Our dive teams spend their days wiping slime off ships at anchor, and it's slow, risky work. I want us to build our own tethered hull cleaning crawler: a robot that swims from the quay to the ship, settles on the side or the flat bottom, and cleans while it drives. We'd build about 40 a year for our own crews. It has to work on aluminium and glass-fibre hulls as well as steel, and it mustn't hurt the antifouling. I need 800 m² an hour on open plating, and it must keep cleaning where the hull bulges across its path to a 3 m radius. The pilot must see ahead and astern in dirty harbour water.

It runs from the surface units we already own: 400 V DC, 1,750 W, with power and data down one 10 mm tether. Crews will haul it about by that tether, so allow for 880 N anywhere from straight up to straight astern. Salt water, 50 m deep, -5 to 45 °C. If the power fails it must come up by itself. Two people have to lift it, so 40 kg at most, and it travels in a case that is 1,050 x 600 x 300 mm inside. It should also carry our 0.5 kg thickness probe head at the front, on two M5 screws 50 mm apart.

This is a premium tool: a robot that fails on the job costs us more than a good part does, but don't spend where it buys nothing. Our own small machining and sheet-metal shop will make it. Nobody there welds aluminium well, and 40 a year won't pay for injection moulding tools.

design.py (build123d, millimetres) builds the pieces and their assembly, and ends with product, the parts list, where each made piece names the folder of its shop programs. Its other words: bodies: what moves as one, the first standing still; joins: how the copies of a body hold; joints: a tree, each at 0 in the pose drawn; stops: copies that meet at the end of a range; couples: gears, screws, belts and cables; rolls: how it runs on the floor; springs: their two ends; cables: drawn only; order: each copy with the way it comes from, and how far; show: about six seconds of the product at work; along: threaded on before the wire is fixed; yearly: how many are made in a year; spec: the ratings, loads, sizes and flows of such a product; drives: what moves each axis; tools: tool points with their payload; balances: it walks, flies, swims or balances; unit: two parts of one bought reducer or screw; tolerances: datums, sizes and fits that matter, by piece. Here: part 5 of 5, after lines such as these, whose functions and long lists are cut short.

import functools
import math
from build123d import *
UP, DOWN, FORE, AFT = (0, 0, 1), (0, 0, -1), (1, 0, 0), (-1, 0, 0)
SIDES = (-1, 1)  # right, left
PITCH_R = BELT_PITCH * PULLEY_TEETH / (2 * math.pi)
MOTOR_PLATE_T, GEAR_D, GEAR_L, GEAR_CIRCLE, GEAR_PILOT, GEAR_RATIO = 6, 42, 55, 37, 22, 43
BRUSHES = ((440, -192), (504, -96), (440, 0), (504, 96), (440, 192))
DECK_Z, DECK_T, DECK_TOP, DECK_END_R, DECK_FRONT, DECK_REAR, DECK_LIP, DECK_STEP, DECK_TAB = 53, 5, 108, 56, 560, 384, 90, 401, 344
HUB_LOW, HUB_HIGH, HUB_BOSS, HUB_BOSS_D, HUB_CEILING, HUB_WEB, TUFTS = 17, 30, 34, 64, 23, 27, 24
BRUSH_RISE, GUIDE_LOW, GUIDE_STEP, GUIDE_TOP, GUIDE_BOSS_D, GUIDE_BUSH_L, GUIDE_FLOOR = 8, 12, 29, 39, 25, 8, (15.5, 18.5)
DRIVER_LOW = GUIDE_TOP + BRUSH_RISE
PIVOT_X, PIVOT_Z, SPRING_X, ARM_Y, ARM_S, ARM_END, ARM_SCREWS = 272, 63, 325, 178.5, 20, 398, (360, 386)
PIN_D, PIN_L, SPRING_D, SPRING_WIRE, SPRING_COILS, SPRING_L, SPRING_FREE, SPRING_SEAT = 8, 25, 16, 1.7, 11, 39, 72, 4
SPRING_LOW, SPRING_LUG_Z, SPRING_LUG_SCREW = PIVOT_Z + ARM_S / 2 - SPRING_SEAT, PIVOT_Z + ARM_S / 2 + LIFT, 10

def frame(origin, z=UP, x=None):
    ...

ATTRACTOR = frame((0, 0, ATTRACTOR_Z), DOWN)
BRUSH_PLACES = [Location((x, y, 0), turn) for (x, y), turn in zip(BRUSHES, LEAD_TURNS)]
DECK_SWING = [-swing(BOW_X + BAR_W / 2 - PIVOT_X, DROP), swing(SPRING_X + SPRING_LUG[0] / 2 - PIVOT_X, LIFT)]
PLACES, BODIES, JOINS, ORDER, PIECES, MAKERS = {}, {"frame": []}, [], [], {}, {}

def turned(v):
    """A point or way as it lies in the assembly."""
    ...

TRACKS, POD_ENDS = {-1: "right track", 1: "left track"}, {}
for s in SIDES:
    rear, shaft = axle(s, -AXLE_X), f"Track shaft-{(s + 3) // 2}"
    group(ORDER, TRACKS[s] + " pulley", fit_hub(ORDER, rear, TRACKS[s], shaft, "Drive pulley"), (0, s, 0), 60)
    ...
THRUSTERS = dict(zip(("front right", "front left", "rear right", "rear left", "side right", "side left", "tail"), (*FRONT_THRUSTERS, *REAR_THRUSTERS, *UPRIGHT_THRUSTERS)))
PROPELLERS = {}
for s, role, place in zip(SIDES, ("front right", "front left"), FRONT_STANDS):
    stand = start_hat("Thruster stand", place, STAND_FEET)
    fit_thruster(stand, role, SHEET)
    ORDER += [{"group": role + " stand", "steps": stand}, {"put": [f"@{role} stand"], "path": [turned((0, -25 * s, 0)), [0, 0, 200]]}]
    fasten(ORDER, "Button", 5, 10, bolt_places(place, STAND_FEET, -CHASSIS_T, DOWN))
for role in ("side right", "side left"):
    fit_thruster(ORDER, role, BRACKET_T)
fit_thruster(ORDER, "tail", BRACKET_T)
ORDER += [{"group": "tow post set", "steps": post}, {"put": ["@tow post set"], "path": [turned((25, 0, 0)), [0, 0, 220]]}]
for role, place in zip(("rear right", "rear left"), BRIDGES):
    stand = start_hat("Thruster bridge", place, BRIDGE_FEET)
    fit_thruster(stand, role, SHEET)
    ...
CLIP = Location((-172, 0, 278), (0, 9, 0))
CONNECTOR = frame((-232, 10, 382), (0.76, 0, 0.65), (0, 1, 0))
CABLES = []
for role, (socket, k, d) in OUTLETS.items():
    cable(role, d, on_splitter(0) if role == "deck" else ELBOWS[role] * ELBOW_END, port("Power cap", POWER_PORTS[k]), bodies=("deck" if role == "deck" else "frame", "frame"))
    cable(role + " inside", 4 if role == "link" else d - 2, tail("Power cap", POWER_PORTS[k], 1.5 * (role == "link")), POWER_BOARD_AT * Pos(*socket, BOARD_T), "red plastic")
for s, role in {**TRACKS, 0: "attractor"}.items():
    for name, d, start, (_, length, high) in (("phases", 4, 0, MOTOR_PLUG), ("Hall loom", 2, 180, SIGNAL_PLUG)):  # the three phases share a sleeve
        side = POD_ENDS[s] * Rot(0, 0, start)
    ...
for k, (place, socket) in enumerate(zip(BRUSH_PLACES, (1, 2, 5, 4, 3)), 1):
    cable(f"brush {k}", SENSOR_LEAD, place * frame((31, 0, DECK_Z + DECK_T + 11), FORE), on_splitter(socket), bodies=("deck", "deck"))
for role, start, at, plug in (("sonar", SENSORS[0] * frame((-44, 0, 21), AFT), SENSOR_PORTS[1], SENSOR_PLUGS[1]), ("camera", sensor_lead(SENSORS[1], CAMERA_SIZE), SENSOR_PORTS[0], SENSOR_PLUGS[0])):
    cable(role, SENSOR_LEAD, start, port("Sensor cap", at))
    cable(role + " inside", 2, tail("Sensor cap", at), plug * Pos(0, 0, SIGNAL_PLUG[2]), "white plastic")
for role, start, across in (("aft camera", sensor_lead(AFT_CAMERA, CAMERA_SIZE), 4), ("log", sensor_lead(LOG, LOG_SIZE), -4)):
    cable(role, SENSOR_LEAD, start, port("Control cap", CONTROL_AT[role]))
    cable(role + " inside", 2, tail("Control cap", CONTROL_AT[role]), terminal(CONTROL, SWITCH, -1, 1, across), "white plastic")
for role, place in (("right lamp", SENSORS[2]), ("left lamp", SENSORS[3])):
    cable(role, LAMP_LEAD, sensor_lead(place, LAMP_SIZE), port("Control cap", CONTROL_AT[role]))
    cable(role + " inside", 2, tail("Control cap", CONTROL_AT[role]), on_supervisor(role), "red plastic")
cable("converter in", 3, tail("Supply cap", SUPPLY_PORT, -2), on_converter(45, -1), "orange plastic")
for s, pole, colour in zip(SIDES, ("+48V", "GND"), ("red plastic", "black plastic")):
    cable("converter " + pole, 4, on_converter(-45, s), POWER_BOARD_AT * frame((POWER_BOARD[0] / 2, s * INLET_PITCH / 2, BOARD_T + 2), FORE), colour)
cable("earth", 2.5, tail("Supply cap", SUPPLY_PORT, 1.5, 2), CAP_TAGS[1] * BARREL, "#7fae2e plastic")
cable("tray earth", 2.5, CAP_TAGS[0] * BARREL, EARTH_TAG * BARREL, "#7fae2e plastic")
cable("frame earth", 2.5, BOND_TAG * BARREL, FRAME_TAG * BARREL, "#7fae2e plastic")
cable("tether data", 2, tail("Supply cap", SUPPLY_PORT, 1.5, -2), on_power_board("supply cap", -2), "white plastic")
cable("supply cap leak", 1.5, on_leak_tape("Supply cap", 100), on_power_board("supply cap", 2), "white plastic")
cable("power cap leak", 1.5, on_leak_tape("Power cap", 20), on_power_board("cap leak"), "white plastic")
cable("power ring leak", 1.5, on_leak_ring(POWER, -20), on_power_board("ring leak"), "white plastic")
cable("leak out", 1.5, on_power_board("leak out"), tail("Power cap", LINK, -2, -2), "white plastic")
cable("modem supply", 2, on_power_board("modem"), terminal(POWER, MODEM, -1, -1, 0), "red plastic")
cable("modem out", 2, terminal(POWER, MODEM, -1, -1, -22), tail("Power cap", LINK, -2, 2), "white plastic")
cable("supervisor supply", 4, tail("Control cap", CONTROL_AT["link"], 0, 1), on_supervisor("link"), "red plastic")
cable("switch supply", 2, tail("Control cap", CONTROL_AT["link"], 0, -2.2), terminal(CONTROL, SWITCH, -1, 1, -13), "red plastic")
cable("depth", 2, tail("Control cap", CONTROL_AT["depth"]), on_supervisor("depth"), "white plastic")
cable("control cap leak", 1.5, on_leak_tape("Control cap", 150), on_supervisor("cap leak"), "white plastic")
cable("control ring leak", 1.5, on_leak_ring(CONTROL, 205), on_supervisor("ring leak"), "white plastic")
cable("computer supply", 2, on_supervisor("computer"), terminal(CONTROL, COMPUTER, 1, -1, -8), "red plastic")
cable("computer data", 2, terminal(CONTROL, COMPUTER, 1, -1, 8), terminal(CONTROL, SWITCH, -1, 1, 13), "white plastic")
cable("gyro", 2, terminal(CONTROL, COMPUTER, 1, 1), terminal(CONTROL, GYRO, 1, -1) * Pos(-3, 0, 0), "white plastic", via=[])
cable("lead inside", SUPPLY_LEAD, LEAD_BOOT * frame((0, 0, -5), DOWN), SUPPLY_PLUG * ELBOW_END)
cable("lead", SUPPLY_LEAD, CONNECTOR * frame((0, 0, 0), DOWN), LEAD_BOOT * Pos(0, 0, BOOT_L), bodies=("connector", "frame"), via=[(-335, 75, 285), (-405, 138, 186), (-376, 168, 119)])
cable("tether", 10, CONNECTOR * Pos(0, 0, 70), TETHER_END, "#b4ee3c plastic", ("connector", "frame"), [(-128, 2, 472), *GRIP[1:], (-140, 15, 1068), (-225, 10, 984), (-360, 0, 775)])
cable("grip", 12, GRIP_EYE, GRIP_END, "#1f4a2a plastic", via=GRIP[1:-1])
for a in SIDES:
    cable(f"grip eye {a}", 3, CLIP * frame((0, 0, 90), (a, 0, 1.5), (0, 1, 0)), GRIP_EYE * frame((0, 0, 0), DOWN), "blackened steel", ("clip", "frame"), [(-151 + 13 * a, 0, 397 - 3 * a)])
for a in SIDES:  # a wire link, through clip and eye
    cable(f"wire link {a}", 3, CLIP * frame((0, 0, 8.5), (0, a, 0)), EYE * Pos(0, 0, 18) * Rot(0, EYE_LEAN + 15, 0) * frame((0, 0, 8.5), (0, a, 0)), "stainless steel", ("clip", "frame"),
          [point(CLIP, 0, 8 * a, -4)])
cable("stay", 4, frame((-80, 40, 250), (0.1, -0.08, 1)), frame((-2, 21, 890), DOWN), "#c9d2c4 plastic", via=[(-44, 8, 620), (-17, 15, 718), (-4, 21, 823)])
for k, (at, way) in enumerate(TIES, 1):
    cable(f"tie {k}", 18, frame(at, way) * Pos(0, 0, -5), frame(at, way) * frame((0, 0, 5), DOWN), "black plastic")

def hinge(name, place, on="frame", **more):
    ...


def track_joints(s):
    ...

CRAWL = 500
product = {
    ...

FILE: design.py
    "joints": [*track_joints(-1), *track_joints(1), hinge("attractor", ATTRACTOR),
               hinge("deck", frame((PIVOT_X, 0, PIVOT_Z), (0, -1, 0)), range=DECK_SWING),  # on flat plating the brushes hold it about 1 degree below 0; it drops lower on a convex hull, and while it swims
               *(hinge(f"brush {k}", place * Pos(0, 0, DECK_Z), "deck") for k, place in enumerate(BRUSH_PLACES, 1)),
               *({**hinge(f"brush {k} rise", place * Pos(0, 0, HUB_CEILING), f"brush {k}"), "type": "slide", "range": [0, BRUSH_RISE]} for k, place in enumerate(BRUSH_PLACES, 1)),
               *(hinge(role + " thruster", place) for role, place in THRUSTERS.items()),
               hinge("clip", CLIP * frame((0, 0, 7), (0, 1, 0)), slack=True), hinge("connector", CONNECTOR, slack=True)],
    "stops": [*({"joint": "deck", "at": at, "between": ["Deck arm-1", stop]} for at, stop in zip(DECK_SWING, ("Bow bar-1", "Spring lug-1"))),
              *({"joint": f"brush {k} rise", "at": at, "between": [f"Brush hub-{k}", f"{stop}-{k}"]} for k in range(1, len(BRUSHES) + 1) for at, stop in ((0, "Guide sleeve"), (BRUSH_RISE, "Brush driver")))],
    "springs": [*({"copy": f"Deck spring-{k}", "from": ["deck", turned((SPRING_X, s * ARM_Y, SPRING_LOW))], "to": ["frame", turned((SPRING_X, s * ARM_Y, SPRING_LOW + SPRING_L))]} for k, s in enumerate(SIDES, 1)),
                *({"copy": f"Hub spring-{k}", "from": [f"brush {k} rise", turned((x, y, HUB_WEB))], "to": [f"brush {k}", turned((x, y, DRIVER_LOW))]} for k, (x, y) in enumerate(BRUSHES, 1))],
    "couples": [couple for k, track in enumerate(TRACKS.values(), 1) for couple in (
        {"follows": track + " rotor", "drive": track, "ratio": GEAR_RATIO, "between": [f"Track motor rotor-{k}", f"Gearhead output-{k}"], "unit": True},
        {"follows": track + " road wheel", "drive": track, "between": [f"Wheel-{2 * k - 1}", f"Drive pulley-{k}"], "belt": f"Belt-{k}"},
        {"follows": track + " idler", "drive": track, "between": [f"Wheel-{2 * k}", f"Drive pulley-{k}"], "belt": f"Belt-{k}"})],
    "drives": [*({"joint": track, "by": [f"Track motor stator-{k}", f"Track motor rotor-{k}"], "rated": 7, "peak": 12, "speed": 600} for k, track in enumerate(TRACKS.values(), 1)),
               {"joint": "attractor", "by": ["Attractor stator-1", "Attractor rotor-1"], "rated": 1.6, "peak": 4, "speed": 7200},
               *({"joint": f"brush {k}", "by": [f"Brush motor-{k}", f"Brush shaft-{k}"], "rated": 0.8, "peak": 2, "speed": 3600} for k in range(1, len(BRUSHES) + 1)),
               *({"joint": role + " thruster", "by": by, "rated": 0.8, "peak": 1.5, "speed": 18000} for role, by in PROPELLERS.items())],
    "rolls": {"along": turned(FORE), "wheels": []},
    "balances": True,  # it swims
    "tools": [{"on": "Deck plate-1", "at": turned((DECK_FRONT - 8, 0, DECK_Z)), "payload_kg": 0.5}],  # the two threads for the optional thickness head, which is left off
    "tolerances": {"together": [["Track plate", "Tow beam"]]},  # the dowel holes are reamed through both, screwed together; those of the plate are then opened to a slip fit
    "cables": CABLES,
    "order": ORDER,
    "show": [{"move": {**{role + " thruster": 1440 for role in THRUSTERS}, "deck": DECK_SWING[1]}, "seconds": 1.5, "steady": True},
             {"move": {"attractor": 1440, "deck": 0}, "seconds": 1, "steady": True},
             {"move": {"roll": CRAWL, **{track: math.degrees(CRAWL / PITCH_R) for track in TRACKS.values()}, "attractor": 5400, **{f"brush {k}": 2880 * (-1) ** k for k in range(1, len(BRUSHES) + 1)}}, "seconds": 3.5, "steady": True}],
    "spec": {"grams": 33800, "depth_m": 50, "ip": 68, "volts": 400, "watts": 1750, "use": "wet, outdoor, salt water", "celsius": [-5, 45],
             "loads": [*({"on": "Tether eye-1", "newtons": 880, "way": turned(way)} for way in (UP, AFT)), {"on": "Shroud-1", "newtons": 275, "way": DOWN}]},
}
